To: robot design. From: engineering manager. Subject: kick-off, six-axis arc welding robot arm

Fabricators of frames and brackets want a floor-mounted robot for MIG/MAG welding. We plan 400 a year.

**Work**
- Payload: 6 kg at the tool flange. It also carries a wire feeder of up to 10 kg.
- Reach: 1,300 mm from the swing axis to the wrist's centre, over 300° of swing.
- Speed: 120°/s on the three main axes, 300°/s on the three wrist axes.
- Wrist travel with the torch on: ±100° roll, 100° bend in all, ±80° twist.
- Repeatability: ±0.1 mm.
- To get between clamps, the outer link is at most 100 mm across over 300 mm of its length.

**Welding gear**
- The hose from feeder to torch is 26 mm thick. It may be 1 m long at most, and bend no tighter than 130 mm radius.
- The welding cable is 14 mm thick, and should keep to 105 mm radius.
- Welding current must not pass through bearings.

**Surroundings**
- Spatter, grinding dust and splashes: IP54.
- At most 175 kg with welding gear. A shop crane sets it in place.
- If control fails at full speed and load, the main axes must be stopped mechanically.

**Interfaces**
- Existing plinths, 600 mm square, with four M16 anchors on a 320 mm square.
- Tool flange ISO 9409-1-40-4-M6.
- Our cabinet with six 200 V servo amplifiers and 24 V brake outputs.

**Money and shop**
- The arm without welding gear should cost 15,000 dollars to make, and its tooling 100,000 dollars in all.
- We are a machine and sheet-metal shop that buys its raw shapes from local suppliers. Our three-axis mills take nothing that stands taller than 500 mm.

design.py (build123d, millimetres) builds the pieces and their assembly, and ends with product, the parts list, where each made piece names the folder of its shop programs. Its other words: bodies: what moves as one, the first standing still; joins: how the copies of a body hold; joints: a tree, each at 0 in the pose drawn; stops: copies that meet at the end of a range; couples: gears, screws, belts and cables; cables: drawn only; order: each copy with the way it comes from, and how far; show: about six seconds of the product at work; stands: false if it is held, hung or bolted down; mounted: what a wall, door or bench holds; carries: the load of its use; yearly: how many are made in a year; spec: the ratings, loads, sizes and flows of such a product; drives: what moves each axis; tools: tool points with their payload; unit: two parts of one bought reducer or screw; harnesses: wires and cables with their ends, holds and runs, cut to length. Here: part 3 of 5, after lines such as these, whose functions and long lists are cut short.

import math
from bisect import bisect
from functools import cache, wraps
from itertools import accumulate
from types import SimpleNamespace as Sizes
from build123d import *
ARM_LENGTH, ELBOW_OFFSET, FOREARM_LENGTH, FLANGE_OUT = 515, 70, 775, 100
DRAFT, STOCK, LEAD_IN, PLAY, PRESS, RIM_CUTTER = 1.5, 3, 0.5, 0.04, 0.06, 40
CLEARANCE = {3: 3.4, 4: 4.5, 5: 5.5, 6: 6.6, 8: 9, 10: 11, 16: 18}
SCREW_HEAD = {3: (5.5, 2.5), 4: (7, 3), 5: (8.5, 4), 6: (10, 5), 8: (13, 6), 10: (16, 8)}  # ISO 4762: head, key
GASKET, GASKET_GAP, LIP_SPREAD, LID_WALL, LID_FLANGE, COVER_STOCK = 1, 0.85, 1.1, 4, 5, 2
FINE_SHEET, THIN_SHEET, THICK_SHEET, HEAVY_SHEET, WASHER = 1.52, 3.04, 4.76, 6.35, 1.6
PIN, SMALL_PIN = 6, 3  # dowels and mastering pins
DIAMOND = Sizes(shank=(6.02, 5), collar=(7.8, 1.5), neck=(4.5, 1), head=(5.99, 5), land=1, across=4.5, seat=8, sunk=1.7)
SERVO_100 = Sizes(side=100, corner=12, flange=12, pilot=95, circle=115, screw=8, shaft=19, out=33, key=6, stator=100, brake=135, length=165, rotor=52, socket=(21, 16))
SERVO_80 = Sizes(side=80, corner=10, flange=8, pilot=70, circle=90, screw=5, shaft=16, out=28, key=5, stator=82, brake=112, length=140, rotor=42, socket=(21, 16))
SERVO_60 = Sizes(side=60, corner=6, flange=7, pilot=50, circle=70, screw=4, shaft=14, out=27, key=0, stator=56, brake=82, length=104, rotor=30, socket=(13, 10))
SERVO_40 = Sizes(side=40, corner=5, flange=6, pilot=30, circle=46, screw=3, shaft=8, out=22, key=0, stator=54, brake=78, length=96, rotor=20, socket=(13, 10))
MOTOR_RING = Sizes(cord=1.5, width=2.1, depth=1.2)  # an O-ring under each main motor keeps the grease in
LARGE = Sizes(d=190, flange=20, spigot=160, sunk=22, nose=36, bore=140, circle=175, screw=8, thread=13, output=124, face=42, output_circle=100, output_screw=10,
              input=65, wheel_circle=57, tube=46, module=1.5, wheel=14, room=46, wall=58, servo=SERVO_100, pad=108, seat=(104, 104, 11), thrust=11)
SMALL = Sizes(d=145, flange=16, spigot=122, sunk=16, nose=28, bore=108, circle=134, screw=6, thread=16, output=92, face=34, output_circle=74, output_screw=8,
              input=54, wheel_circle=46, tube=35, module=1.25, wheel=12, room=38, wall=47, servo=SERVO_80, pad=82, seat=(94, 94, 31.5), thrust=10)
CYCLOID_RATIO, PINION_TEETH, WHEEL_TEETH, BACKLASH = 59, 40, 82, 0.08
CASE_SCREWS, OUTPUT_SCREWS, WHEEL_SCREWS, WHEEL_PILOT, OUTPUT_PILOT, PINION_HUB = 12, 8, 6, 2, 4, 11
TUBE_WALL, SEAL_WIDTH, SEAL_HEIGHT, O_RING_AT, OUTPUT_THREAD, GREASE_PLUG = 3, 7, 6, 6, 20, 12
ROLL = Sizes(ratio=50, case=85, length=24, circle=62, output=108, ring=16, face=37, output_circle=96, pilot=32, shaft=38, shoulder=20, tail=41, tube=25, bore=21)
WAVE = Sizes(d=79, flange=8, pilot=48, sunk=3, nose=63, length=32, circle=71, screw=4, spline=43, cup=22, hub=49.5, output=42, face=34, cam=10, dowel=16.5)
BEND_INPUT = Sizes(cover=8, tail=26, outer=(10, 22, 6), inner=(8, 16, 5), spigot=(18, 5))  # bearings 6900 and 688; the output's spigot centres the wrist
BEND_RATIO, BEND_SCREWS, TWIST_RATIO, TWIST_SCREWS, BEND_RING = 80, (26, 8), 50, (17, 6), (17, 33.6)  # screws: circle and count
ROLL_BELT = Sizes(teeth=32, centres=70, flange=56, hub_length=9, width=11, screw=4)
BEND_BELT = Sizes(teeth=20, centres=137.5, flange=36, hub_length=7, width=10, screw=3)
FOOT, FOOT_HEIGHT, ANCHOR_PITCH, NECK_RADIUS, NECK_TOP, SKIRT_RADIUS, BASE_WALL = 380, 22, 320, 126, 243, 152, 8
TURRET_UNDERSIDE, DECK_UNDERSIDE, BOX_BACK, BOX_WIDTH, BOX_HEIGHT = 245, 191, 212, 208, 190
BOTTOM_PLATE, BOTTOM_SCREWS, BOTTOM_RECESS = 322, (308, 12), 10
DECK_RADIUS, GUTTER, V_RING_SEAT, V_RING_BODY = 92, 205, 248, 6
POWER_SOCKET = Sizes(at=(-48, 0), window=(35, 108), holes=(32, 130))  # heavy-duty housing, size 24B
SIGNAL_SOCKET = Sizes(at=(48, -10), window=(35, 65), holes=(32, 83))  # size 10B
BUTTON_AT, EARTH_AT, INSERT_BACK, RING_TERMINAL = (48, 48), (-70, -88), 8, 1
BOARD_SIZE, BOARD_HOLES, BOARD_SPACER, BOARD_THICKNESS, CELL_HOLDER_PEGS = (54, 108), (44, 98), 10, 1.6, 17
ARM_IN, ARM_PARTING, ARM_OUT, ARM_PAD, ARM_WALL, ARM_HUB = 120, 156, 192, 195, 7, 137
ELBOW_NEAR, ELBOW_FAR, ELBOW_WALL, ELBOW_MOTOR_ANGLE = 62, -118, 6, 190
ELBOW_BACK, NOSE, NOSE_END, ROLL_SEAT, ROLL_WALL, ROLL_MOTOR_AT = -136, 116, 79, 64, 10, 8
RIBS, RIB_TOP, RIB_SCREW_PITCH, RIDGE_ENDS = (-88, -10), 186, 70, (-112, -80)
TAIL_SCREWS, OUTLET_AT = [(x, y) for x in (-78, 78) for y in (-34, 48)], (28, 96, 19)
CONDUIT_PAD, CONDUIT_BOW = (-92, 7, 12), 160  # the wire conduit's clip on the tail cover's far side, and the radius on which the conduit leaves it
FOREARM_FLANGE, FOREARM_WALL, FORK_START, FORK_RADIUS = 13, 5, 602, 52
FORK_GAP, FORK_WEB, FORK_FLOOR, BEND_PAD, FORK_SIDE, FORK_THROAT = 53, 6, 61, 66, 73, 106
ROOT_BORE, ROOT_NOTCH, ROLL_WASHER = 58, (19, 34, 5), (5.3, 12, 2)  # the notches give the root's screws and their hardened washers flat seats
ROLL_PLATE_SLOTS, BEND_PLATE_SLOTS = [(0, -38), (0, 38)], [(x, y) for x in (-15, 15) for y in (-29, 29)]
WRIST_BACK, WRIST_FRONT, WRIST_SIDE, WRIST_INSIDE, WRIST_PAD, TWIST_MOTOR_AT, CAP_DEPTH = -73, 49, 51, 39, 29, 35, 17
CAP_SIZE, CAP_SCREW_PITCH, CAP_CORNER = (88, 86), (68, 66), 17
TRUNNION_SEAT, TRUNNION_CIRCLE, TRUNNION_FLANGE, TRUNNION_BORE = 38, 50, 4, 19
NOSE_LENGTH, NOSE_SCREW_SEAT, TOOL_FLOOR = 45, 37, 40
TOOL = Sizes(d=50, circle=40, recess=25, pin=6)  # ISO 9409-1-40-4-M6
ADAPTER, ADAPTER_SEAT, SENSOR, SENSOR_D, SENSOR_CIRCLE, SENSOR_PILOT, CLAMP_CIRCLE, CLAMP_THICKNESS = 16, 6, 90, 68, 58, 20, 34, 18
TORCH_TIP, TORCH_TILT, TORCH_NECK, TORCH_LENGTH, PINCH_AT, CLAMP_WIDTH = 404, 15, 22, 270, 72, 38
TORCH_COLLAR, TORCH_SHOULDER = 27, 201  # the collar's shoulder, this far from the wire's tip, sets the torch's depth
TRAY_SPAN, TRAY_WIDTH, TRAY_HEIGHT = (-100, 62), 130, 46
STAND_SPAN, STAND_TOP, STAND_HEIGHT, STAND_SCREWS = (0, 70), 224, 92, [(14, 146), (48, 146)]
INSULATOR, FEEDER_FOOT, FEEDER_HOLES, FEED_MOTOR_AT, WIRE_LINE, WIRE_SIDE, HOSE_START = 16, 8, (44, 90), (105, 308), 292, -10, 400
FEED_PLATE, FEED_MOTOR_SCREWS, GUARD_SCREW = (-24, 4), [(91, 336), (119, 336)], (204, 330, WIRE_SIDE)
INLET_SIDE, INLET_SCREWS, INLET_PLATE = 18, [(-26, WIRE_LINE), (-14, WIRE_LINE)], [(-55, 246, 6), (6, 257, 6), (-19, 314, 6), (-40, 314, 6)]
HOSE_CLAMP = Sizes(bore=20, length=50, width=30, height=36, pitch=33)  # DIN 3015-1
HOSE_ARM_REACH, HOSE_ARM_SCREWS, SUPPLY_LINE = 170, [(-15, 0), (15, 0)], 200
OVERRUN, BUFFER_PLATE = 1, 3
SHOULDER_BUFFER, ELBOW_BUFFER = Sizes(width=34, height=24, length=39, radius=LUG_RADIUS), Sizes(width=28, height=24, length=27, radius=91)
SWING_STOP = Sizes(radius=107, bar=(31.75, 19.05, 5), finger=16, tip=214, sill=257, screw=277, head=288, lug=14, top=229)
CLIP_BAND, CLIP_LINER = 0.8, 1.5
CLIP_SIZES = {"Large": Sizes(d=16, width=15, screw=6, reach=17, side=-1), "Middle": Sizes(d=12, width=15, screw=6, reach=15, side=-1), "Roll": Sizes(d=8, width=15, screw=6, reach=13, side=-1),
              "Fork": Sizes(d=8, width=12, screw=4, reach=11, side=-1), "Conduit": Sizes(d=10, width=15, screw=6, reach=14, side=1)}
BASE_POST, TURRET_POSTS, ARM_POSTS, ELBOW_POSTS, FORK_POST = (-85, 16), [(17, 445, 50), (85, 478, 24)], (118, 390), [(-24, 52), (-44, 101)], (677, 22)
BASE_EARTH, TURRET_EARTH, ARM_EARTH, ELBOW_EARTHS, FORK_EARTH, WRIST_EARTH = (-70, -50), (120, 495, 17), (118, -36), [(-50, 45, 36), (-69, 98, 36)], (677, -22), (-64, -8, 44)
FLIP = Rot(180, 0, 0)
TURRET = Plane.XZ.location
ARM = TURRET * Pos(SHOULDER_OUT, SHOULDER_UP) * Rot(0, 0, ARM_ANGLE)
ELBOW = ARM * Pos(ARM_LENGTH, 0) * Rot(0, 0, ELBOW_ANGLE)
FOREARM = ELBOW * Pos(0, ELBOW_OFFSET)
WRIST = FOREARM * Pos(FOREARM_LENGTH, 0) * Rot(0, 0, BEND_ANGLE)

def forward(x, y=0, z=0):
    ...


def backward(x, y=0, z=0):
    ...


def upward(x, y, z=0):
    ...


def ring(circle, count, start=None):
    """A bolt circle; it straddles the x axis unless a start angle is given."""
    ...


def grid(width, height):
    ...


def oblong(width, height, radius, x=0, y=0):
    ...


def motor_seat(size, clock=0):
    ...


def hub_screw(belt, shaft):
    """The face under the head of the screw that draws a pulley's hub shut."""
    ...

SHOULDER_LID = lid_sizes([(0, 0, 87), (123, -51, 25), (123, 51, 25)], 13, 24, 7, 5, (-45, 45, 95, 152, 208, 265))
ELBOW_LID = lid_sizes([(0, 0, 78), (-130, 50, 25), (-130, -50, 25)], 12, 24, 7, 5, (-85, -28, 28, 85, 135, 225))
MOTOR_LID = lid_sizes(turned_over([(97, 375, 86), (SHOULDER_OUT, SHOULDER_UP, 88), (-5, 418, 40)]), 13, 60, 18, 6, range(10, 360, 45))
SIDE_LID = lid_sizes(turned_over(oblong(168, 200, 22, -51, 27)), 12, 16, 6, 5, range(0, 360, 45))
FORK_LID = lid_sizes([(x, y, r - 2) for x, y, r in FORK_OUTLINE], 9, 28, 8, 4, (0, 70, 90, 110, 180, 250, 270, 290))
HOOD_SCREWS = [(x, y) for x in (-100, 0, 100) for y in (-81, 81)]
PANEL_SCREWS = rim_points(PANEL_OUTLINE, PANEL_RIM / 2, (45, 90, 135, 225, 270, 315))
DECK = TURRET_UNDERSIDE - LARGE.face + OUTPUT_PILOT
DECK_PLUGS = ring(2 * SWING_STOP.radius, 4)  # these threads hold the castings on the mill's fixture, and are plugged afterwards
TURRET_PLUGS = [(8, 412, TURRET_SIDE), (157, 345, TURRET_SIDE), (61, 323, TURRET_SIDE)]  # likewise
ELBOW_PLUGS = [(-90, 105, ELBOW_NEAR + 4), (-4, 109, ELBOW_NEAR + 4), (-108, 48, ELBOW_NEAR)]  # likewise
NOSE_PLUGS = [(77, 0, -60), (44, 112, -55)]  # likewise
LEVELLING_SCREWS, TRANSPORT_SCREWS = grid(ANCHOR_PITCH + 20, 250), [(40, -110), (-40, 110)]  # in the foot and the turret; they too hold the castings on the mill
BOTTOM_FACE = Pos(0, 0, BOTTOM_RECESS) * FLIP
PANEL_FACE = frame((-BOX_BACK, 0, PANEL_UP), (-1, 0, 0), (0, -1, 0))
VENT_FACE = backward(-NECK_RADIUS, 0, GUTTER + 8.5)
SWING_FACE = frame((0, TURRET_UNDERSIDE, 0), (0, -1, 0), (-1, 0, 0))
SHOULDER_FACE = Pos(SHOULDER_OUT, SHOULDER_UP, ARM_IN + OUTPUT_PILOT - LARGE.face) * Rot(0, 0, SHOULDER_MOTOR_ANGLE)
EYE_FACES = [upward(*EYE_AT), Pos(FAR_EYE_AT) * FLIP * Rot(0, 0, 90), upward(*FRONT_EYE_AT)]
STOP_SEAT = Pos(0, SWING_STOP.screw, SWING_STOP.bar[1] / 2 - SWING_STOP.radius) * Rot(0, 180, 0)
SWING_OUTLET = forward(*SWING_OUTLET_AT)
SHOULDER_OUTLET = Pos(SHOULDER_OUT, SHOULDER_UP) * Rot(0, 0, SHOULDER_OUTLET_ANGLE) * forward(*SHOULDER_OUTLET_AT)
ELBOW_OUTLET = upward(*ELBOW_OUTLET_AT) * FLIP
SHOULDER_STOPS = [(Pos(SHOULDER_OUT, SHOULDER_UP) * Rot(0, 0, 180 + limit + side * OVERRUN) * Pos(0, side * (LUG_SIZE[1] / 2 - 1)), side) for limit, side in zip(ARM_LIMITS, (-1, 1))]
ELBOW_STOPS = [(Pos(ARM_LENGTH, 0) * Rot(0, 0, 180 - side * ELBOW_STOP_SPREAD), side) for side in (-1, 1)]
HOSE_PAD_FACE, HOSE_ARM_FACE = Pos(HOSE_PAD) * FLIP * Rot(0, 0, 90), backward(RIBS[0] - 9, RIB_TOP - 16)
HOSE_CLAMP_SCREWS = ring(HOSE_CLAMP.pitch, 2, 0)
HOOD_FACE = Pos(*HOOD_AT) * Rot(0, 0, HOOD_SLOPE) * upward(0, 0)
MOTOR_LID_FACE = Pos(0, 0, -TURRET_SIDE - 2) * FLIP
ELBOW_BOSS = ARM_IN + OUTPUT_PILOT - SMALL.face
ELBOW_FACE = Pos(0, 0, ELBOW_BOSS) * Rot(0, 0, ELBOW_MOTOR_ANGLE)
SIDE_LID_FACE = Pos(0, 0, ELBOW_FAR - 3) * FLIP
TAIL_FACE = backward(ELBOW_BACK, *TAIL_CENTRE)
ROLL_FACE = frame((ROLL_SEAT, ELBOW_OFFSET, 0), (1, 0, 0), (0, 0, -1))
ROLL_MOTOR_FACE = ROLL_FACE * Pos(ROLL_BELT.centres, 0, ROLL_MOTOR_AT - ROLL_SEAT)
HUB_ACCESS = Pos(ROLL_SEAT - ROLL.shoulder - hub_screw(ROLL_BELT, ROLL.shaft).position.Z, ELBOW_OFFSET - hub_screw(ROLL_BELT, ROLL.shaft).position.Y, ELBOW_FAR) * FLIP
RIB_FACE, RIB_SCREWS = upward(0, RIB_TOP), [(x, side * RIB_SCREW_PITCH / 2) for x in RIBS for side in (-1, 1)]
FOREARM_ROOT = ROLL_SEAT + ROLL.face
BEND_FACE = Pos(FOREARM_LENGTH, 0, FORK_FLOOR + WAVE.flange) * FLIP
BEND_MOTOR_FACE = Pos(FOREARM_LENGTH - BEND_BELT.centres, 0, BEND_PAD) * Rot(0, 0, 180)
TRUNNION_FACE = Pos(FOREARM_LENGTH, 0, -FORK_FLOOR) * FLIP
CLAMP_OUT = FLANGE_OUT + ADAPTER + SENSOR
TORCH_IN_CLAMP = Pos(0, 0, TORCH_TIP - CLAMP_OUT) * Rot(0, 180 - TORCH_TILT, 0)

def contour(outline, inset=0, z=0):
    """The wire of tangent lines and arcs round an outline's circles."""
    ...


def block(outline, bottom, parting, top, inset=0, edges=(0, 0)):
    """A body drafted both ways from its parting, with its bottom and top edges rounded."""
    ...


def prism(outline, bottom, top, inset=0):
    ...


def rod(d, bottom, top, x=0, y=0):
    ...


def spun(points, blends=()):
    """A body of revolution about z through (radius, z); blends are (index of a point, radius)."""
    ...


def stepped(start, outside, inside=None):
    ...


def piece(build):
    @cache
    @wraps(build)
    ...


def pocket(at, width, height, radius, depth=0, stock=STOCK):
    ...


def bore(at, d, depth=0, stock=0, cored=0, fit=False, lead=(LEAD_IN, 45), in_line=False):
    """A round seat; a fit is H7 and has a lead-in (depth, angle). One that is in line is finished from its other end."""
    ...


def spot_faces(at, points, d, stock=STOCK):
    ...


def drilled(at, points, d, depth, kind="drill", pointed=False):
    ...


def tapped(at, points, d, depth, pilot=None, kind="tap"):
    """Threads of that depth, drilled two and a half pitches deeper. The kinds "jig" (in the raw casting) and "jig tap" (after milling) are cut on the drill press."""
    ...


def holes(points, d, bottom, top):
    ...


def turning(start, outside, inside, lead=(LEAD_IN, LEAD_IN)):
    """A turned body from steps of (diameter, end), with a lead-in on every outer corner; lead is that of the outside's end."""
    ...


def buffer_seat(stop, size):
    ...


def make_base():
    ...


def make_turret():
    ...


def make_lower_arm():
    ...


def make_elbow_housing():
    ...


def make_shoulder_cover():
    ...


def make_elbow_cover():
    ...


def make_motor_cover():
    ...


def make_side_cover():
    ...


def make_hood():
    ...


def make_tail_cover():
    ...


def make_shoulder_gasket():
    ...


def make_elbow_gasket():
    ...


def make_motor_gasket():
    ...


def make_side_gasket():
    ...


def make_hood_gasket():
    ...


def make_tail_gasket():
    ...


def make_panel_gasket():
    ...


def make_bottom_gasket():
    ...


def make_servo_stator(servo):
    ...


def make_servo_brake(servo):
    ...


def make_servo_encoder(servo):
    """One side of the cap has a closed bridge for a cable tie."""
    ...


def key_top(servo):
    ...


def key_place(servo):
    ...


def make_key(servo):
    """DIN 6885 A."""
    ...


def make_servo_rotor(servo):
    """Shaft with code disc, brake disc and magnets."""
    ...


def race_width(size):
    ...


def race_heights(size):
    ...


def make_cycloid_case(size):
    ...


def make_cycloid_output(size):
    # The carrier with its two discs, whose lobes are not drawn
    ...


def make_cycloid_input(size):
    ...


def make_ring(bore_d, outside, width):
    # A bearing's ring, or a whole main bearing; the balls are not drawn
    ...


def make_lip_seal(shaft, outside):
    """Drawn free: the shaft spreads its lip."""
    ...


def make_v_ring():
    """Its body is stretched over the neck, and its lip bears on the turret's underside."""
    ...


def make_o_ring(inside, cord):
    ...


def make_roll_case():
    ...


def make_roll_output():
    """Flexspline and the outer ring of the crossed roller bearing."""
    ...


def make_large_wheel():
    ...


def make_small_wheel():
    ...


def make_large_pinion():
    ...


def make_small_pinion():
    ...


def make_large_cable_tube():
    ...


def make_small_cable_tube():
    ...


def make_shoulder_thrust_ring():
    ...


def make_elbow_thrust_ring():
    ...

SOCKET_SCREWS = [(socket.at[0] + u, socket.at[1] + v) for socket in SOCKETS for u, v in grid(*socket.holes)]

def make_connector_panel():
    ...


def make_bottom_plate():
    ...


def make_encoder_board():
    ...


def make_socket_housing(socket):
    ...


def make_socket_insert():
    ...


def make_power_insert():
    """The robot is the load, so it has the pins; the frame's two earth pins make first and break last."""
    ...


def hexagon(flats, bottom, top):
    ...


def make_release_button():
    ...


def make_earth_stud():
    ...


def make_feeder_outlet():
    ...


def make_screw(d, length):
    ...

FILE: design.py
def make_nut(d, flats, height, insert=0):
    with BuildPart() as nut:
        with BuildSketch():
            RegularPolygon(flats / 2, 6, major_radius=False)
            Circle(d / 2, mode=Mode.SUBTRACT)
        extrude(amount=height)
        if insert:
            add(stepped(height, [(flats - 1.5, height + insert)], [(d, height + insert)]))
    return nut.part


def make_washer(bore_d, outside, thickness):
    with BuildPart() as washer:
        add(rod(outside, 0, thickness))
        Hole(bore_d / 2)
    return washer.part


@cache
def make_dowel(d, length):
    with BuildPart() as dowel:
        add(rod(d, 0, length))
        chamfer(dowel.edges().filter_by(GeomType.CIRCLE), d / 10)
    return dowel.part


def make_diamond_pin():
    """It is pressed in up to its collar, at z = 0. The head bears on two lands, toward +y and -y, and is free along x."""
    diameters, lengths = zip(DIAMOND.collar, DIAMOND.neck, DIAMOND.head)
    tip = math.sqrt(DIAMOND.head[0] ** 2 - DIAMOND.land ** 2) / 2 / (1 - DIAMOND.land / DIAMOND.across)
    with BuildPart() as pin:
        add(stepped(-DIAMOND.shank[1], [(DIAMOND.shank[0], 0), *zip(diameters, accumulate(lengths))]))
        ends = pin.edges().filter_by(GeomType.CIRCLE).group_by(Axis.Z)
        chamfer(ends[0] + ends[-1], PIN / 10)
        with BuildSketch(Plane.XY.offset(DIAMOND.collar[1])) as relief:
            Circle(PIN)
            Polygon((DIAMOND.across / 2, 0), (0, tip), (-DIAMOND.across / 2, 0), (0, -tip), align=None, mode=Mode.SUBTRACT)
        extrude(relief.sketch, amount=sum(lengths), mode=Mode.SUBTRACT)
    return pin.part


@piece
def make_swing_stop_pin():
    """Round-edged flat bar, lying on z = 0 with its screw at the origin; its lower end is narrowed to the finger."""
    stop = SWING_STOP
    thickness, neck = stop.bar[1], TURRET_UNDERSIDE + 2 - stop.screw
    with BuildPart() as pin:
        add(upward(0, -stop.screw, thickness / 2) * prism(oblong(*stop.bar), stop.tip, stop.head))
        for face in (Pos(0, 0, thickness), Rot(0, 180, 0)):
            for x, _ in ring(stop.finger + 14, 2, 0):
                pocket(face * Pos(x, neck - 21), 14, 42, 5, 10, 0)
        drilled(Pos(0, 0, thickness), [(0, 0)], CLEARANCE[8], thickness + 0.2)
    return pin.part


@cache
def make_pillar(d, length, stud):
    """A hexagonal spacer with a stud at its foot and a thread in its top."""
    with BuildPart() as pillar:
        add([hexagon(SCREW_HEAD[d][0], 0, length), rod(d, -stud, 0)])
        holes([(0, 0)], d, length - 2 * d, length)
    return pillar.part


def make_buffer_plate(size):
    with BuildPart() as plate:
        add(prism(oblong(size.width, size.height, 2), 0, BUFFER_PLATE))
        Hole(CLEARANCE[6] / 2)
    return plate.part


def make_stop_buffer(size):
    """The block comes bonded to its plate."""
    with BuildPart() as buffer:
        add(prism(oblong(size.width, size.height, 2), BUFFER_PLATE, size.length))
        fillet(buffer.faces().sort_by(Axis.Z)[-1].edges(), 1.5)
        Hole(SCREW_HEAD[6][0] / 2 + 0.5)
    return buffer.part


def clip_axis(clip):
    """The loop stands above its seat, or hangs beside its pillar; the bundle runs through it along y."""
    return upward(clip.reach, 0, CLIP_BAND + clip.side * (CLIP_LINER + clip.d / 2))


def make_clip_band(clip):
    # Its two ends, which the screw draws together, are drawn as one
    inside = clip.d + 2 * CLIP_LINER
    with BuildPart() as band:
        add(prism([(0, 0, clip.width / 2 - 0.5), (clip.reach, 0, clip.width / 2 - 0.5)], 0, 2 * CLIP_BAND))
        split(bisect_by=Plane.YZ.offset(clip.reach - 1), keep=Keep.BOTTOM)
        add(clip_axis(clip) * rod(inside + 2 * CLIP_BAND, -clip.width / 2, clip.width / 2))
        add(clip_axis(clip) * rod(inside, -clip.width, clip.width), mode=Mode.SUBTRACT)
        holes([(0, 0)], CLEARANCE[clip.screw], 0, 2 * CLIP_BAND)
    return band.part


def make_clip_liner(clip):
    with BuildPart() as liner:
        add(clip_axis(clip) * Pos(0, 0, -clip.width / 2 - 1) * make_ring(clip.d, clip.d + 2 * CLIP_LINER, clip.width + 2))
    return liner.part


@cache
def make_grease_nipple():
    with BuildPart() as nipple:
        add([rod(6, -4, 0), hexagon(7, 0, 3)])
        add(spun([(0, 1), (2.5, 3), (0, 3)]), mode=Mode.SUBTRACT)
    return nipple.part


def make_grease_plug():
    with BuildPart() as taper_plug:
        add([rod(GREASE_PLUG, -9, 2), hexagon(7, 2, 8)])
    return taper_plug.part


def make_drain_plug():
    """It drains the neck's gutter; with it out, the grease gun reaches the swing reducer's nipple."""
    with BuildPart() as drain:
        add([rod(16, -6, 0), hexagon(19, 0, 7)])
        add([rod(11, -6, 5), forward(0, 0, 3) * rod(2.5, -12, 12)], mode=Mode.SUBTRACT)
    return drain.part


def make_eye_bolt():
    with BuildPart() as eye:
        add(spun([(0, -13), (4, -13), (4, 0), (11, 0), (11, 3), (7, 10), (0, 10)]))
        with Locations((0, 0, 25)):
            Torus(16.5, 4, rotation=(90, 0, 0))
    return eye.part


# ---------------------------------------------------------------- welding gear

def channel(span, width, height, thickness):
    """A bent channel along x: its back lies on z = 0, and it is bent at one thickness' radius."""
    with BuildPart() as bent:
        with BuildSketch(Plane.YZ.offset(span[0])):
            with Locations((0, height)):
                RectangleRounded(width, 2 * height, 2 * thickness)
                RectangleRounded(width - 2 * thickness, 2 * (height - thickness), thickness, mode=Mode.SUBTRACT)
                Rectangle(width, height, align=(Align.CENTER, Align.MIN), mode=Mode.SUBTRACT)
        extrude(amount=span[1] - span[0])
    return bent.part


TRAY_FLOOR, STAND_WIDTH, STAND_MIDDLE = RIB_TOP - ELBOW_OFFSET, TRAY_WIDTH - 2 * THIN_SHEET, sum(STAND_SPAN) / 2
INSULATOR_SCREWS, FEEDER_SOCKET = grid(FEEDER_HOLES[0], 50), backward(-35, WIRE_LINE + 20, 6)
FEED_MOTOR_THREADS = [(x - FEED_MOTOR_AT[0], y - FEED_MOTOR_AT[1]) for x, y in FEED_MOTOR_SCREWS]
CURRENT_SOCKET, GAS_INLET, WIRE_INLET = backward(72, SUPPLY_LINE, -24), backward(72, SUPPLY_LINE, 0), backward(-62, WIRE_LINE, WIRE_SIDE)
SENSOR_SOCKET = Rot(0, 0, -70) * forward(SENSOR_D / 2 + 6, 0, 40)


def make_feeder_tray():
    with BuildPart() as tray:
        add(channel(TRAY_SPAN, TRAY_WIDTH, TRAY_HEIGHT, THIN_SHEET))
        holes(RIB_SCREWS, CLEARANCE[8], 0, THIN_SHEET)
        add([Plane.XZ * rod(CLEARANCE[8], -TRAY_WIDTH, TRAY_WIDTH, x, y - TRAY_FLOOR) for x, y in STAND_SCREWS], mode=Mode.SUBTRACT)
    return tray.part


def make_feeder_stand():
    with BuildPart() as stand:
        add(channel(STAND_SPAN, STAND_WIDTH, STAND_HEIGHT, THICK_SHEET))
        holes([(STAND_MIDDLE + x, y) for x, y in INSULATOR_SCREWS], 5, 0, THICK_SHEET)
        add([Plane.XZ * rod(CLEARANCE[8], -TRAY_WIDTH, TRAY_WIDTH, x, STAND_TOP - y) for x, y in STAND_SCREWS], mode=Mode.SUBTRACT)
    return stand.part


HOSE_ARM_THREADS = [(x - HOSE_ARM_REACH, y) for x, y in HOSE_CLAMP_SCREWS]


def make_hose_arm():
    # It carries the supply pack clear of the elbow's far side
    with BuildPart() as bar:
        with BuildSketch():
            with Locations((-HOSE_ARM_REACH / 2, 0)):
                RectangleRounded(HOSE_ARM_REACH + 58, HOSE_CLAMP.width, 5)
        extrude(amount=HEAVY_SHEET)
        holes(HOSE_ARM_SCREWS, CLEARANCE[8], 0, HEAVY_SHEET)
        holes(HOSE_ARM_THREADS, 6, 0, HEAVY_SHEET)
    return bar.part


def make_hose_clamp():
    # Both halves are drawn as one
    with BuildPart() as clamp:
        add(prism(oblong(HOSE_CLAMP.length, HOSE_CLAMP.width, 4), 0, HOSE_CLAMP.height))
        add(upward(0, 0, HOSE_CLAMP.height / 2) * rod(HOSE_CLAMP.bore, -HOSE_CLAMP.width, HOSE_CLAMP.width), mode=Mode.SUBTRACT)
        holes(HOSE_CLAMP_SCREWS, CLEARANCE[6], 0, HOSE_CLAMP.height)
    return clamp.part


INSULATOR_OUTLINE = oblong(STAND_SPAN[1] - STAND_SPAN[0], 112, 8)
CLAMP_OUTLINE = [(0, 0, 30), (42, -CLAMP_WIDTH / 2 - 20, -20), (PINCH_AT + 4, 5 - CLAMP_WIDTH / 2, 5), (PINCH_AT + 4, CLAMP_WIDTH / 2 - 5, 5), (42, CLAMP_WIDTH / 2 + 20, -20)]
CLAMP_SLIT, PINCH_FACE = 2, upward(PINCH_AT, CLAMP_WIDTH / 2, CLAMP_THICKNESS / 2)


@piece
def make_feeder_insulator():
    with BuildPart() as plate:
        extrude(Face(contour(INSULATOR_OUTLINE)), INSULATOR)
        spot_faces(Pos(0, 0, 5), INSULATOR_SCREWS, 10, INSULATOR - 5)
        drilled(Pos(0, 0, 5), INSULATOR_SCREWS, CLEARANCE[5], 6)
        tapped(Pos(0, 0, INSULATOR), grid(*FEEDER_HOLES), 6, INSULATOR + 2)
    return plate.part


@piece
def make_insulating_flange():
    with BuildPart() as disc:
        turning(-4, [(TOOL.recess - 0.1, 0), (SENSOR_D, ADAPTER)], [(12, ADAPTER - 4), (SENSOR_PILOT, ADAPTER)])
        top = Pos(0, 0, ADAPTER)
        spot_faces(Pos(0, 0, ADAPTER_SEAT), ring(TOOL.circle, 4), 13, ADAPTER - ADAPTER_SEAT)
        drilled(Pos(0, 0, ADAPTER_SEAT), ring(TOOL.circle, 4), CLEARANCE[6], ADAPTER_SEAT + 1)
        tapped(top, ring(SENSOR_CIRCLE, 4, 0), 4, 11)
        drilled(FLIP, [(TOOL.circle / 2, 0)], TOOL.pin + 0.1, 7)
    return disc.part

@piece
def make_torch_clamp():
    with BuildPart() as clamp:
        extrude(Face(contour(CLAMP_OUTLINE)), CLAMP_THICKNESS)
        top = Pos(0, 0, CLAMP_THICKNESS)
        bore(FLIP, SENSOR_PILOT, 4, fit=True)
        spot_faces(top * Pos(0, 0, -6), ring(CLAMP_CIRCLE, 4), 10, 6)
        drilled(top * Pos(0, 0, -6), ring(CLAMP_CIRCLE, 4), CLEARANCE[5], CLAMP_THICKNESS - 5)
        seat = TORCH_IN_CLAMP * Pos(0, 0, TORCH_SHOULDER)
        bore(seat, TORCH_COLLAR + 1, stock=9)
        bore(seat, TORCH_NECK, 19, fit=True)
        with Locations((PINCH_AT, 0, CLAMP_THICKNESS / 2)):
            Box(36, CLAMP_SLIT, CLAMP_THICKNESS, mode=Mode.SUBTRACT)
        drilled(PINCH_FACE, [(0, 0)], CLEARANCE[6], CLAMP_WIDTH / 2)
        tapped(PINCH_FACE * Pos(0, 0, -CLAMP_WIDTH) * FLIP, [(0, 0)], 6, CLAMP_WIDTH / 2 + 1)
    return clamp.part


def make_shock_sensor():
    with BuildPart() as sensor:
        add(stepped(-3, [(SENSOR_PILOT - PLAY, 0), (SENSOR_D, 62), (SENSOR_D - 8, 66), (SENSOR_D - 4, 72), (SENSOR_D - 8, 76), (SENSOR_D - 6, SENSOR), (SENSOR_PILOT - PLAY, SENSOR + 3)]))
        with PolarLocations(SENSOR_CIRCLE / 2 + 4, 4):
            add(prism([(-4, 0, 4.5), (4, 0, 4.5)], 8, SENSOR), mode=Mode.SUBTRACT)
        holes(ring(SENSOR_CIRCLE, 4, 0), CLEARANCE[4], 0, 8)
        holes(ring(CLAMP_CIRCLE, 4), 5, SENSOR - 10, SENSOR)
        add(SENSOR_SOCKET * rod(8, -8, 0))
    return sensor.part


def make_torch():
    """The wire's tip is the origin; the handle points along +z."""
    with BuildPart() as torch:
        add(spun([(0, 0), (0.6, 0), (0.6, 14), (2, 14), (3.5, 22), (3.5, 45), (5.5, 50), (5.5, 78), (7, 80), (7, 100), (8, 100), (8, 160), (TORCH_NECK / 2, 166), (TORCH_NECK / 2, TORCH_SHOULDER),
                  (TORCH_COLLAR / 2, TORCH_SHOULDER), (TORCH_COLLAR / 2, 214), (17, 220), (17, 255), (13, TORCH_LENGTH), (0, TORCH_LENGTH)]))
        add([rod(5, 55, TORCH_LENGTH), forward(0, 0, 60) * rod(4, -8, 8)], mode=Mode.SUBTRACT)  # the gas runs down the liner's bore and out into the nozzle
    return torch.part


def make_gas_nozzle():
    with BuildPart() as nozzle:
        add(spun([(6.5, 12), (8, 12), (10.5, 50), (10.5, 100), (7, 100), (7, 80), (9, 80), (9, 50)]))
    return nozzle.part


def make_feeder_frame():
    """Foot, feed plate with a lid over its four rolls, gas valve box with the current socket and the gas inlet, wire inlet and torch coupling, in the forearm's frame."""
    foot, (x, y) = STAND_TOP + INSULATOR, FEED_MOTOR_AT
    with BuildPart() as feeder:
        add(upward(92, foot) * prism(oblong(190, 112, 8), 0, FEEDER_FOOT))
        add(prism([(75, foot + 10, 8), (180, foot + 10, 8), (178, 322, 10), (x + 18, y + 8, 50)], *FEED_PLATE))
        add(block(oblong(112, 84, 10, 138, foot - 40), -44, 0, 44, edges=(5, 5)))
        add(block(oblong(82, 68, 16, x + 22, WIRE_LINE), FEED_PLATE[0] - 18, FEED_PLATE[0], FEED_PLATE[0], edges=(4, 0)))
        add(forward(0, WIRE_LINE, WIRE_SIDE) * stepped(-62, [(14, -44), (22, 185), (46, 212), (36, 300), (30, 362), (40, HOSE_START)]))
        add([CURRENT_SOCKET * stepped(-12, [(24, 0)], [(15, 0)]), GAS_INLET * stepped(-12, [(12, 0)], [(4, 0)])])
        add([upward(STAND_MIDDLE, foot) * rod(CLEARANCE[6], 0, FEEDER_FOOT, *p) for p in grid(*FEEDER_HOLES)], mode=Mode.SUBTRACT)
        add([forward(0, WIRE_LINE, WIRE_SIDE) * rod(3, -62, HOSE_START), upward(*GUARD_SCREW) * rod(5, -28, 0)], mode=Mode.SUBTRACT)
        holes(FEED_MOTOR_SCREWS, CLEARANCE[6], *FEED_PLATE)
        holes(INLET_SCREWS, 5, WIRE_SIDE + 3, INLET_SIDE)
    return feeder.part


def make_feeder_motor():
    with BuildPart() as motor:
        add(spun([(0, 4), (40, 4), (40, 24), (57, 24), (57, 50), (47, 52), (45, 60), (27, 62), (25, 57), (17, 57), (15, 68), (7, 68), (7, 65), (0, 65)], [(4, 4), (6, 3)]))
        add([rod(7, 56, 64, *p) for p in ring(70, 4)])
        holes(FEED_MOTOR_THREADS, 6, 4, 16)
    return motor.part


def make_inlet_housing():
    with BuildPart() as housing:
        add(block(oblong(100, 62, 8, 14, WIRE_LINE + 8), -32, WIRE_SIDE, INLET_SIDE, edges=(4, 4)))
        add(block([(-88, 220, 8), (-18, 250, 8), (-24, 276, 8), (-102, 244, 8)], -30, WIRE_SIDE, INLET_SIDE - 2, edges=(4, 4)))
        add([forward(0, WIRE_LINE, WIRE_SIDE) * rod(22, -40, 70), rod(116, 4, 20, *FEED_MOTOR_AT)], mode=Mode.SUBTRACT)
        add(FEEDER_SOCKET * rod(12, 0, 8))
        holes(INLET_SCREWS, CLEARANCE[5], WIRE_SIDE, INLET_SIDE)
    return housing.part


def make_inlet_plate():
    """It shields the feeder's plug and the wire conduit's coupling."""
    with BuildPart() as plate:
        with BuildSketch():
            add(Face(contour(INLET_PLATE)))
            with Locations(INLET_SCREWS):
                Circle(CLEARANCE[5] / 2, mode=Mode.SUBTRACT)
        extrude(amount=THIN_SHEET)
    return plate.part


def make_coupling_guard():
    with BuildPart() as guard:
        add(block([(204, 318, 12), (362, 338, 10), (362, 360, 10), (204, 330, 12)], -32, WIRE_SIDE, 12, edges=(5, 5)))
        add([make_feeder_frame(), upward(*GUARD_SCREW) * stepped(-30, [(CLEARANCE[5], 0), (10, 15)])], mode=Mode.SUBTRACT)
    return guard.part


# ---------------------------------------------------------------- where everything stands in the product

def lift(z):
    return Pos(0, 0, z)


def main_drive(face, size, clock=0):
    """Places of a main axis' parts. The pinion is turned so that a gap meets the wheel's tooth."""
    teeth_top = -size.sunk - 2
    rotor = face * motor_seat(size, 180 / PINION_TEETH)
    pinion_at = rotor * lift(size.wall + teeth_top - size.wheel - 1 - PINION_HUB)
    return Sizes(size=size, face=face, motor=face * motor_seat(size, clock), rotor=rotor, pinion=pinion_at, wheel=face * lift(teeth_top - size.wheel),
                 set_screw=pinion_at * forward(key_top(size.servo) + 6, 0, PINION_HUB / 2), back=face * lift(-size.wall) * FLIP)


def mouths(at, ends):
    return [at * lift(ends[1]), at * lift(ends[0]) * FLIP]


SWING, SHOULDER = main_drive(TURRET * SWING_FACE, LARGE, 180), main_drive(TURRET * SHOULDER_FACE, LARGE, -90)
ELBOW_DRIVE = main_drive(ELBOW * ELBOW_FACE, SMALL, -ELBOW_MOTOR_ANGLE)
LARGE_DRIVES, MAIN_DRIVES = (SWING, SHOULDER), {"swing": SWING, "shoulder": SHOULDER, "elbow": ELBOW_DRIVE}
ROLL_UNIT, ROLL_PLATE = ELBOW * ROLL_FACE, ELBOW * ROLL_MOTOR_FACE
ROLL_MOTOR, ROLL_MOTOR_PULLEY = ROLL_PLATE * Rot(0, 0, 90), ROLL_PLATE * lift(SERVO_60.out - ROLL_BELT.width - ROLL_BELT.hub_length)
ROLL_PULLEY = ROLL_PLATE * Pos(-ROLL_BELT.centres, 0, SERVO_60.out + ROLL_BELT.hub_length) * FLIP
BEND_UNIT, BEND_MOTOR, TRUNNION = FOREARM * BEND_FACE, FOREARM * BEND_MOTOR_FACE, FOREARM * TRUNNION_FACE
BEND_PULLEY, BEND_MOTOR_PULLEY = BEND_UNIT * lift(-BEND_INPUT.tail), BEND_MOTOR * lift(SERVO_40.out - BEND_BELT.width - BEND_BELT.hub_length)
BEND_OUTPUT = WRIST * lift(FORK_FLOOR + WAVE.flange) * FLIP
TWIST_UNIT, TWIST_MOTOR, TOOL_FACE = WRIST * forward(WRIST_FRONT), WRIST * forward(TWIST_MOTOR_AT), WRIST * forward(FLANGE_OUT)
CLAMP = WRIST * forward(CLAMP_OUT)
TORCH, TRAY, STAND = CLAMP * TORCH_IN_CLAMP, FOREARM * upward(0, TRAY_FLOOR), FOREARM * upward(0, STAND_TOP)
FEEDER_SEAT = STAND * Pos(STAND_MIDDLE, 0)
STAND_NUTS = [FOREARM * Pos(*p) * side * lift(THICK_SHEET - STAND_WIDTH / 2) for side in (FLIP, Location()) for p in STAND_SCREWS]
ON_GASKET = lift(GASKET_GAP)
PANEL = PANEL_FACE * ON_GASKET
PANEL_FRONT, PANEL_BACK = PANEL * lift(THICK_SHEET), PANEL * Rot(0, 180, 0)
OUTLET = ELBOW * TAIL_FACE * ON_GASKET * upward(*OUTLET_AT)
SEATS = {"hood": TURRET * HOOD_FACE, "motor cover": TURRET * MOTOR_LID_FACE, "shoulder cover": ARM * lift(ARM_PAD), "elbow cover": ARM * Pos(ARM_LENGTH, 0, ARM_PAD),
         "side cover": ELBOW * SIDE_LID_FACE, "tail cover": ELBOW * TAIL_FACE, "belt cover": FOREARM * lift(FORK_SIDE), "cable cover": FOREARM * FLIP * lift(FORK_SIDE),
         "wrist cap": WRIST * backward(WRIST_BACK)}
SHOULDER_BUFFERS = [TURRET * buffer_seat(stop, SHOULDER_BUFFER) for stop in SHOULDER_STOPS]
ELBOW_BUFFERS = [ARM * buffer_seat(stop, ELBOW_BUFFER) for stop in ELBOW_STOPS]
BUFFERS = {"Stop buffer": SHOULDER_BUFFERS, "Elbow buffer": ELBOW_BUFFERS}
CEILING, ELBOW_FLOOR = lift(DECK_UNDERSIDE) * FLIP, ELBOW * lift(ELBOW_BOSS - SMALL.wall)
LONG_PILLARS = [CEILING * Pos(*BASE_POST), TURRET * Pos(TURRET_POSTS[1]) * FLIP]
MIDDLE_PILLARS = [TURRET * Pos(TURRET_POSTS[0]) * FLIP, *(ELBOW_FLOOR * Pos(*p) * FLIP for p in ELBOW_POSTS)]
ARM_PILLARS, FORK_PILLAR = [ARM * Pos(x, 0, ARM_HUB + 1) for x in ARM_POSTS], FOREARM * Pos(*FORK_POST, -FORK_FLOOR) * FLIP
# Each hold of the harness: its clip's kind and number, and the clip's place, with x toward the bundle
CLIPS = {hold: (kind, k, pillar * lift(length) * Rot(0, 0, clock)) for hold, kind, k, pillar, length, clock in (
    ("base", "Large", 1, LONG_PILLARS[0], 160, -90), ("swing", "Large", 2, MIDDLE_PILLARS[0], 70, 180), ("shoulder", "Middle", 1, LONG_PILLARS[1], 160, 90),
    ("arm_low", "Middle", 2, ARM_PILLARS[0], 45, 90), ("arm_high", "Middle", 3, ARM_PILLARS[1], 45, 90), ("elbow", "Middle", 4, MIDDLE_PILLARS[1], 70, 118),
    ("roll", "Roll", 1, MIDDLE_PILLARS[2], 70, 115), ("fork", "Fork", 1, FORK_PILLAR, 25, 90), ("conduit", "Conduit", 1, SEATS["tail cover"] * ON_GASKET * backward(*CONDUIT_PAD), 0, -25))}
EARTH_STUDS = [CEILING * Pos(*BASE_EARTH), PANEL_FACE * Pos(*EARTH_AT)]  # the outer one takes the cell's bonding strap
# The bare faces under the earth rings; each wire leaves along x
EARTHS = {"base": EARTH_STUDS[0] * lift(4) * Rot(0, 0, 100), "turret": TURRET * Pos(TURRET_EARTH) * FLIP * Rot(0, 0, 180), "arm": ARM * Pos(*ARM_EARTH, ARM_HUB + 1),
          "elbow": ELBOW * Pos(ELBOW_EARTHS[0]) * FLIP * Rot(0, 0, 200), "roll": ELBOW * Pos(ELBOW_EARTHS[1]) * FLIP * Rot(0, 0, 205),
          "forearm": FOREARM * Pos(*FORK_EARTH, -FORK_FLOOR) * FLIP * Rot(0, 0, 200), "wrist": WRIST * Pos(*WRIST_EARTH[:2], WRIST_INSIDE) * FLIP * Rot(0, 0, -100)}
THRUST_SEATS = [ARM * lift(ARM_HUB), ARM * Pos(ARM_LENGTH, 0, ARM_HUB), WRIST * lift(WRIST_PAD) * FLIP]
ROLL_SEATS = {"roll case": (ROLL_UNIT * lift(-ROLL_WALL) * FLIP, ring(ROLL.circle, 8)), "roll output": (FOREARM * forward(FOREARM_ROOT + FOREARM_FLANGE), ring(ROLL.output_circle, 8))}
HOSE_ARM = ELBOW * HOSE_ARM_FACE
HOSE_CLAMPS = [HOSE_ARM * Pos(-HOSE_ARM_REACH, 0, HEAVY_SHEET), TURRET * HOSE_PAD_FACE]
GREASE_OUTLETS = [TURRET * SWING_OUTLET, TURRET * SHOULDER_OUTLET, ELBOW * ELBOW_OUTLET]
FIXTURE_PLUGS = [*(Pos(*p, GUTTER) for p in DECK_PLUGS), *(TURRET * Pos(p) for p in TURRET_PLUGS), *(SWING.face * Pos(*p, -28) * FLIP for p in TRANSPORT_SCREWS),
                 *(ELBOW * Pos(p) for p in ELBOW_PLUGS), *(ELBOW * forward(*p) for p in NOSE_PLUGS)]
STOP_PIN, HUB_PLUG = TURRET * STOP_SEAT, ELBOW * HUB_ACCESS

# Dowels clock each reducer to both its links: the piece that each is pressed into, and its place on that piece's joint face
DOWELS = {
    "tool": ("Tool flange-1", TOOL_FACE * Pos(TOOL.circle / 2, 0)),
    "roll case": ("Elbow housing-1", ROLL_UNIT * Pos(ROLL.circle / 2, 0)),
    "roll output": ("Forearm-1", ROLL_UNIT * Pos(-ROLL.output_circle / 2, 0, ROLL.face) * FLIP),
}
# A main reducer is centred by its spigots, so its pins are diamond pins, pressed in with their lands square to the radius
DIAMOND_PINS = {
    "swing output": ("Base-1", Pos(-LARGE.output_circle / 2, 0, DECK - OUTPUT_PILOT)),
    "swing case": ("Turret-1", SWING.face * Pos(-LARGE.circle / 2, 0)),
    "shoulder case": ("Turret-1", SHOULDER.face * Pos(-LARGE.circle / 2, 0)),
    "shoulder output": ("Lower arm-1", ARM * Pos(LARGE.output_circle / 2, 0, ARM_IN + OUTPUT_PILOT) * FLIP),
    "elbow output": ("Lower arm-1", ARM * Pos(ARM_LENGTH + SMALL.output_circle / 2, 0, ARM_IN + OUTPUT_PILOT) * FLIP),
    "elbow case": ("Elbow housing-1", ELBOW_DRIVE.face * Pos(-SMALL.circle / 2, 0)),
}
SMALL_DOWELS = {
    "bend case": ("Forearm-1", BEND_UNIT * Pos(-WAVE.circle / 2, 0, WAVE.flange) * FLIP),
    "bend output": ("Wrist body-1", WRIST * Pos(-WAVE.dowel, 0, FORK_FLOOR + WAVE.flange - WAVE.face)),
    "twist output": ("Tool flange-1", TWIST_UNIT * Pos(-WAVE.dowel, 0, WAVE.face) * FLIP),
}


def motor_screws(at, servo, length):
    return servo.screw, length, at * lift(-servo.flange) * FLIP, ring(servo.circle, 4)


def cover_screws(name, d, points):
    return {name: (d, 12, SEATS[name] * ON_GASKET * lift(LID_FLANGE), points)}


# Screwed joints: thread, length, the face under the heads, and the places on it. The reducers' screws are grade 12.9.
# Under the roll's washers (89 mm2 each) a preload of 10 kN gives 112 MPa.
# All screws, studs and set screws go in with sealing threadlocker, which also closes the threads that run through a wall; it is not drawn
SCREWED = {
    "swing case": (8, 30, SWING.face * lift(LARGE.flange), ring(LARGE.circle, CASE_SCREWS)),
    "shoulder case": (8, 30, SHOULDER.face * lift(LARGE.flange), ring(LARGE.circle, CASE_SCREWS)),
    "elbow case": (6, 30, ELBOW_DRIVE.face * lift(SMALL.flange), ring(SMALL.circle, CASE_SCREWS)),
    "swing output": (10, 30, CEILING, ring(LARGE.output_circle, OUTPUT_SCREWS)),
    "shoulder output": (10, 35, THRUST_SEATS[0] * lift(THICK_SHEET), ring(LARGE.output_circle, OUTPUT_SCREWS)),
    "elbow output": (8, 35, THRUST_SEATS[1] * lift(THICK_SHEET), ring(SMALL.output_circle, OUTPUT_SCREWS)),
    **{f"{name} wheel": (4, 20, drive.wheel * FLIP, ring(drive.size.wheel_circle, WHEEL_SCREWS)) for name, drive in MAIN_DRIVES.items()},
    "swing motor": motor_screws(SWING.motor, SERVO_100, 20),
    "shoulder motor": motor_screws(SHOULDER.motor, SERVO_100, 20),
    "elbow motor": motor_screws(ELBOW_DRIVE.motor, SERVO_80, 16),
    "roll motor": motor_screws(ROLL_MOTOR, SERVO_60, 12),
    "bend motor": motor_screws(BEND_MOTOR, SERVO_40, 10),
    "twist motor": motor_screws(TWIST_MOTOR, SERVO_40, 12),
    **{joint: (5, length, seat * lift(ROLL_WASHER[2]), points) for (joint, (seat, points)), length in zip(ROLL_SEATS.items(), (20, 25))},
    "roll plate": (5, 16, ROLL_PLATE * FLIP, ROLL_PLATE_SLOTS),
    "bend case": (WAVE.screw, 16, BEND_UNIT * FLIP, ring(WAVE.circle, 8)),
    "bend output": (4, 14, THRUST_SEATS[2] * lift(FINE_SHEET), ring(*BEND_SCREWS)),
    "roll hub": (4, 12, ROLL_PULLEY * hub_screw(ROLL_BELT, ROLL.shaft), [(0, 0)]),
    "roll motor hub": (4, 12, ROLL_MOTOR_PULLEY * hub_screw(ROLL_BELT, SERVO_60.shaft), [(0, 0)]),
    "bend hub": (3, 10, BEND_PULLEY * hub_screw(BEND_BELT, SERVO_40.shaft), [(0, 0)]),
    "bend motor hub": (3, 10, BEND_MOTOR_PULLEY * hub_screw(BEND_BELT, SERVO_40.shaft), [(0, 0)]),
    "bend plate": (4, 12, BEND_MOTOR * lift(THICK_SHEET), BEND_PLATE_SLOTS),
    "trunnion": (4, 10, TRUNNION * lift(TRUNNION_FLANGE), ring(TRUNNION_CIRCLE, 4)),
    "twist case": (WAVE.screw, 45, TWIST_UNIT * lift(NOSE_SCREW_SEAT), ring(WAVE.circle, 8)),
    "tool flange": (4, 12, TWIST_UNIT * lift(TOOL_FLOOR), ring(*TWIST_SCREWS)),
    "adapter": (6, 16, TOOL_FACE * lift(ADAPTER_SEAT + WASHER), ring(TOOL.circle, 4)),
    "sensor": (4, 16, TOOL_FACE * lift(ADAPTER + 8), ring(SENSOR_CIRCLE, 4, 0)),
    "clamp": (5, 20, CLAMP * lift(CLAMP_THICKNESS - 6), ring(CLAMP_CIRCLE, 4)),
    "pinch": (6, 35, CLAMP * PINCH_FACE, [(0, 0)]),
    "tray": (8, 20, TRAY * lift(THIN_SHEET), RIB_SCREWS),
    "stand near": (8, 20, FOREARM * lift(TRAY_WIDTH / 2), STAND_SCREWS),
    "stand far": (8, 20, FOREARM * FLIP * lift(TRAY_WIDTH / 2), [(x, -y) for x, y in STAND_SCREWS]),
    "insulator": (5, 10, FEEDER_SEAT * lift(5), INSULATOR_SCREWS),
    "feeder": (6, 20, FEEDER_SEAT * lift(INSULATOR + FEEDER_FOOT), grid(*FEEDER_HOLES)),
    "feed motor": (6, 35, FOREARM * lift(FEED_PLATE[0]) * FLIP, [(x, -y) for x, y in FEED_MOTOR_SCREWS]),
    "inlet": (5, 25, FOREARM * lift(INLET_SIDE + THIN_SHEET), INLET_SCREWS),
    "guard": (5, 25, FOREARM * upward(*GUARD_SCREW), [(0, 0)]),
    "hose arm": (8, 20, HOSE_ARM * lift(HEAVY_SHEET), HOSE_ARM_SCREWS),
    "elbow hose": (6, 45, HOSE_CLAMPS[0] * lift(HOSE_CLAMP.height), HOSE_CLAMP_SCREWS),
    "turret hose": (6, 45, HOSE_CLAMPS[1] * lift(HOSE_CLAMP.height), HOSE_CLAMP_SCREWS),
    **{f"{link} earth": (d, 8, EARTHS[link] * lift(RING_TERMINAL), [(0, 0)]) for link, d in (("turret", 6), ("arm", 6), ("elbow", 6), ("roll", 6), ("forearm", 4))},
    "wrist earth": (4, 12, WRIST * Pos(WRIST_EARTH), [(0, 0)]),
    "swing stop": (8, 30, STOP_PIN * lift(SWING_STOP.bar[1]), [(0, 0)]),
    **{f"{name}-{k}": (6, 12, at * lift(BUFFER_PLATE), [(0, 0)]) for name, seats in BUFFERS.items() for k, at in enumerate(seats, 1)},
    **{f"{hold} clip": (CLIP_SIZES[kind].screw, 2 * CLIP_SIZES[kind].screw, at * lift(2 * CLIP_BAND), [(0, 0)]) for hold, (kind, _, at) in CLIPS.items()},
    "bottom plate": (5, 10, BOTTOM_FACE * ON_GASKET * lift(THIN_SHEET), ring(*BOTTOM_SCREWS)),
    "panel": (5, 12, PANEL_FRONT, PANEL_SCREWS),
    "sockets": (4, 8, PANEL_FRONT * lift(4), SOCKET_SCREWS),
    "board": (3, 6, PANEL_BACK * lift(BOARD_SPACER + BOARD_THICKNESS), grid(*BOARD_HOLES)),
    "twist generator": (3, 6, TWIST_UNIT * lift(WAVE.cam), [(0, 0)]),
    **cover_screws("hood", 5, HOOD_SCREWS),
    **cover_screws("motor cover", 6, MOTOR_LID.screws),
    **cover_screws("shoulder cover", 5, SHOULDER_LID.screws),
    **cover_screws("elbow cover", 5, ELBOW_LID.screws),
    **cover_screws("side cover", 5, SIDE_LID.screws),
    **cover_screws("tail cover", 5, TAIL_SCREWS),
    **cover_screws("belt cover", 4, FORK_LID.screws),
    **cover_screws("cable cover", 4, FORK_LID.screws),
    **cover_screws("wrist cap", 3, grid(*CAP_SCREW_PITCH)),
}


def screw_places(d, length):
    return [(joint, at * Pos(*p)) for joint, (*size, at, points) in SCREWED.items() if size == [d, length] for p in points]


def screws(d, length):
    return [place * make_screw(d, length) for _, place in screw_places(d, length)]


def clip_places(kind):
    return [at for size, _, at in CLIPS.values() if size == kind]


def copies(part, places):
    return [place * part for place in places]


if __name__ == "__main__":
    LARGE_OUTPUTS = [SWING.face, ARM * lift(ARM_IN + OUTPUT_PILOT - LARGE.face)]
    SMALL_OUTPUT = ARM * Pos(ARM_LENGTH, 0, ELBOW_BOSS)
    FORK_SEATS = [SEATS["belt cover"], SEATS["cable cover"]]
    assembly = Compound(children=[
        make_base(),  # Base-1
        BOTTOM_FACE * make_bottom_gasket(),  # Bottom gasket-1
        BOTTOM_FACE * ON_GASKET * make_bottom_plate(),  # Bottom plate-1
        lift(NECK_TOP - V_RING_BODY) * make_v_ring(),  # V ring seal-1
        VENT_FACE * make_drain_plug(),  # Drain plug-1
        PANEL_FACE * make_panel_gasket(),  # Panel gasket-1
        PANEL * make_connector_panel(),  # Connector panel-1
        PANEL_FRONT * Pos(*POWER_SOCKET.at) * make_socket_housing(POWER_SOCKET),  # Power socket housing-1
        PANEL_FRONT * Pos(*POWER_SOCKET.at) * make_power_insert(),  # Power socket insert-1
        PANEL_FRONT * Pos(*SIGNAL_SOCKET.at) * make_socket_housing(SIGNAL_SOCKET),  # Socket housing-1
        PANEL_FRONT * Pos(*SIGNAL_SOCKET.at) * make_socket_insert(),  # Socket insert-1
        PANEL_FRONT * Pos(*BUTTON_AT) * make_release_button(),  # Brake release button-1
        PANEL * Pos(*BUTTON_AT) * FLIP * make_nut(12, 14, 3),  # Button nut-1
        *copies(make_earth_stud(), EARTH_STUDS),  # Earth stud
        *copies(make_nut(6, 10, 5.2), [EARTHS["base"] * lift(RING_TERMINAL), EARTH_STUDS[1] * lift(4)]),  # Earth nut
        EARTHS["wrist"] * lift(RING_TERMINAL) * make_nut(4, 7, 3.2),  # Wrist earth nut-1
        *copies(make_pillar(3, BOARD_SPACER, 3), [PANEL_BACK * Pos(*p) for p in grid(*BOARD_HOLES)]),  # Board spacer
        PANEL_BACK * lift(BOARD_SPACER) * make_encoder_board(),  # Encoder board-1
        TURRET * make_turret(),  # Turret-1
        *copies(make_eye_bolt(), [TURRET * at for at in EYE_FACES]),  # Eye bolt
        STOP_PIN * make_swing_stop_pin(),  # Swing stop pin-1
        SEATS["hood"] * make_hood_gasket(),  # Hood gasket-1
        SEATS["hood"] * ON_GASKET * make_hood(),  # Hood-1
        SEATS["motor cover"] * make_motor_gasket(),  # Motor gasket-1
        SEATS["motor cover"] * ON_GASKET * make_motor_cover(),  # Motor cover-1
        *copies(make_cycloid_case(LARGE), [d.face for d in LARGE_DRIVES]),  # Large reducer case

        *copies(make_cycloid_output(LARGE), LARGE_OUTPUTS),  # Large reducer output
        *copies(make_cycloid_input(LARGE), [d.face for d in LARGE_DRIVES]),  # Large reducer input
        *copies(make_ring(LARGE.output + 0.1, LARGE.bore, race_width(LARGE)), [d.face * lift(z) for d in LARGE_DRIVES for z in race_heights(LARGE)]),  # Large main bearing
        *copies(make_lip_seal(LARGE.output, LARGE.bore), [d.face * lift(LARGE.nose - SEAL_HEIGHT) for d in LARGE_DRIVES]),  # Large output seal
        *copies(make_lip_seal(LARGE.tube, LARGE.tube + 2 * SEAL_WIDTH), [at * lift(LARGE.face - SEAL_HEIGHT) for at in LARGE_OUTPUTS]),  # Large tube seal
        *copies(make_o_ring(LARGE.spigot - 3, 2), [d.face * lift(-O_RING_AT) for d in LARGE_DRIVES]),  # Large O ring
        *copies(make_o_ring(SERVO_100.pilot, MOTOR_RING.cord), [d.motor * lift(MOTOR_RING.depth / 2) for d in LARGE_DRIVES]),  # Large motor O ring
        *copies(make_large_cable_tube(), [d.face for d in LARGE_DRIVES]),  # Large cable tube
        *copies(make_large_wheel(), [d.wheel for d in LARGE_DRIVES]),  # Large wheel
        *copies(make_large_pinion(), [d.pinion for d in LARGE_DRIVES]),  # Large pinion
        *copies(make_key(SERVO_100), [d.rotor * key_place(SERVO_100) for d in LARGE_DRIVES]),  # Large key
        *copies(make_servo_stator(SERVO_100), [d.motor for d in LARGE_DRIVES]),  # Servo 100 stator
        *copies(make_servo_brake(SERVO_100), [d.motor for d in LARGE_DRIVES]),  # Servo 100 brake
        *copies(make_servo_encoder(SERVO_100), [d.motor for d in LARGE_DRIVES]),  # Servo 100 encoder
        *copies(make_servo_rotor(SERVO_100), [d.rotor for d in LARGE_DRIVES]),  # Servo 100 rotor
        ARM * make_lower_arm(),  # Lower arm-1
        THRUST_SEATS[0] * make_shoulder_thrust_ring(),  # Shoulder thrust ring-1
        THRUST_SEATS[1] * make_elbow_thrust_ring(),  # Elbow thrust ring-1
        SEATS["shoulder cover"] * make_shoulder_gasket(),  # Shoulder gasket-1
        SEATS["shoulder cover"] * ON_GASKET * make_shoulder_cover(),  # Shoulder cover-1
        SEATS["elbow cover"] * make_elbow_gasket(),  # Elbow gasket-1
        SEATS["elbow cover"] * ON_GASKET * make_elbow_cover(),  # Elbow cover-1
        ELBOW * make_elbow_housing(),  # Elbow housing-1
        SEATS["side cover"] * make_side_gasket(),  # Side gasket-1
        SEATS["side cover"] * ON_GASKET * make_side_cover(),  # Side cover-1
        SEATS["tail cover"] * make_tail_gasket(),  # Tail gasket-1
        SEATS["tail cover"] * ON_GASKET * make_tail_cover(),  # Tail cover-1
        OUTLET * make_feeder_outlet(),  # Feeder outlet-1
        ELBOW_DRIVE.face * make_cycloid_case(SMALL),  # Small reducer case-1
        SMALL_OUTPUT * make_cycloid_output(SMALL),  # Small reducer output-1
        ELBOW_DRIVE.face * make_cycloid_input(SMALL),  # Small reducer input-1
        *copies(make_ring(SMALL.output + 0.1, SMALL.bore, race_width(SMALL)), [ELBOW_DRIVE.face * lift(z) for z in race_heights(SMALL)]),  # Small main bearing
        ELBOW_DRIVE.face * lift(SMALL.nose - SEAL_HEIGHT) * make_lip_seal(SMALL.output, SMALL.bore),  # Small output seal-1
        SMALL_OUTPUT * lift(SMALL.face - SEAL_HEIGHT) * make_lip_seal(SMALL.tube, SMALL.tube + 2 * SEAL_WIDTH),  # Small tube seal-1
        ELBOW_DRIVE.face * lift(-O_RING_AT) * make_o_ring(SMALL.spigot - 3, 2),  # Small O ring-1
        ELBOW_DRIVE.motor * lift(MOTOR_RING.depth / 2) * make_o_ring(SERVO_80.pilot, MOTOR_RING.cord),  # Small motor O ring-1
        ELBOW_DRIVE.face * make_small_cable_tube(),  # Small cable tube-1
        ELBOW_DRIVE.wheel * make_small_wheel(),  # Small wheel-1
        ELBOW_DRIVE.pinion * make_small_pinion(),  # Small pinion-1
        ELBOW_DRIVE.rotor * key_place(SERVO_80) * make_key(SERVO_80),  # Small key-1
        ELBOW_DRIVE.motor * make_servo_stator(SERVO_80),  # Servo 80 stator-1
        ELBOW_DRIVE.motor * make_servo_brake(SERVO_80),  # Servo 80 brake-1
        ELBOW_DRIVE.motor * make_servo_encoder(SERVO_80),  # Servo 80 encoder-1
        ELBOW_DRIVE.rotor * make_servo_rotor(SERVO_80),  # Servo 80 rotor-1
        ROLL_UNIT * make_roll_case(),  # Roll unit case-1
        ROLL_UNIT * make_roll_output(),  # Roll flexspline-1
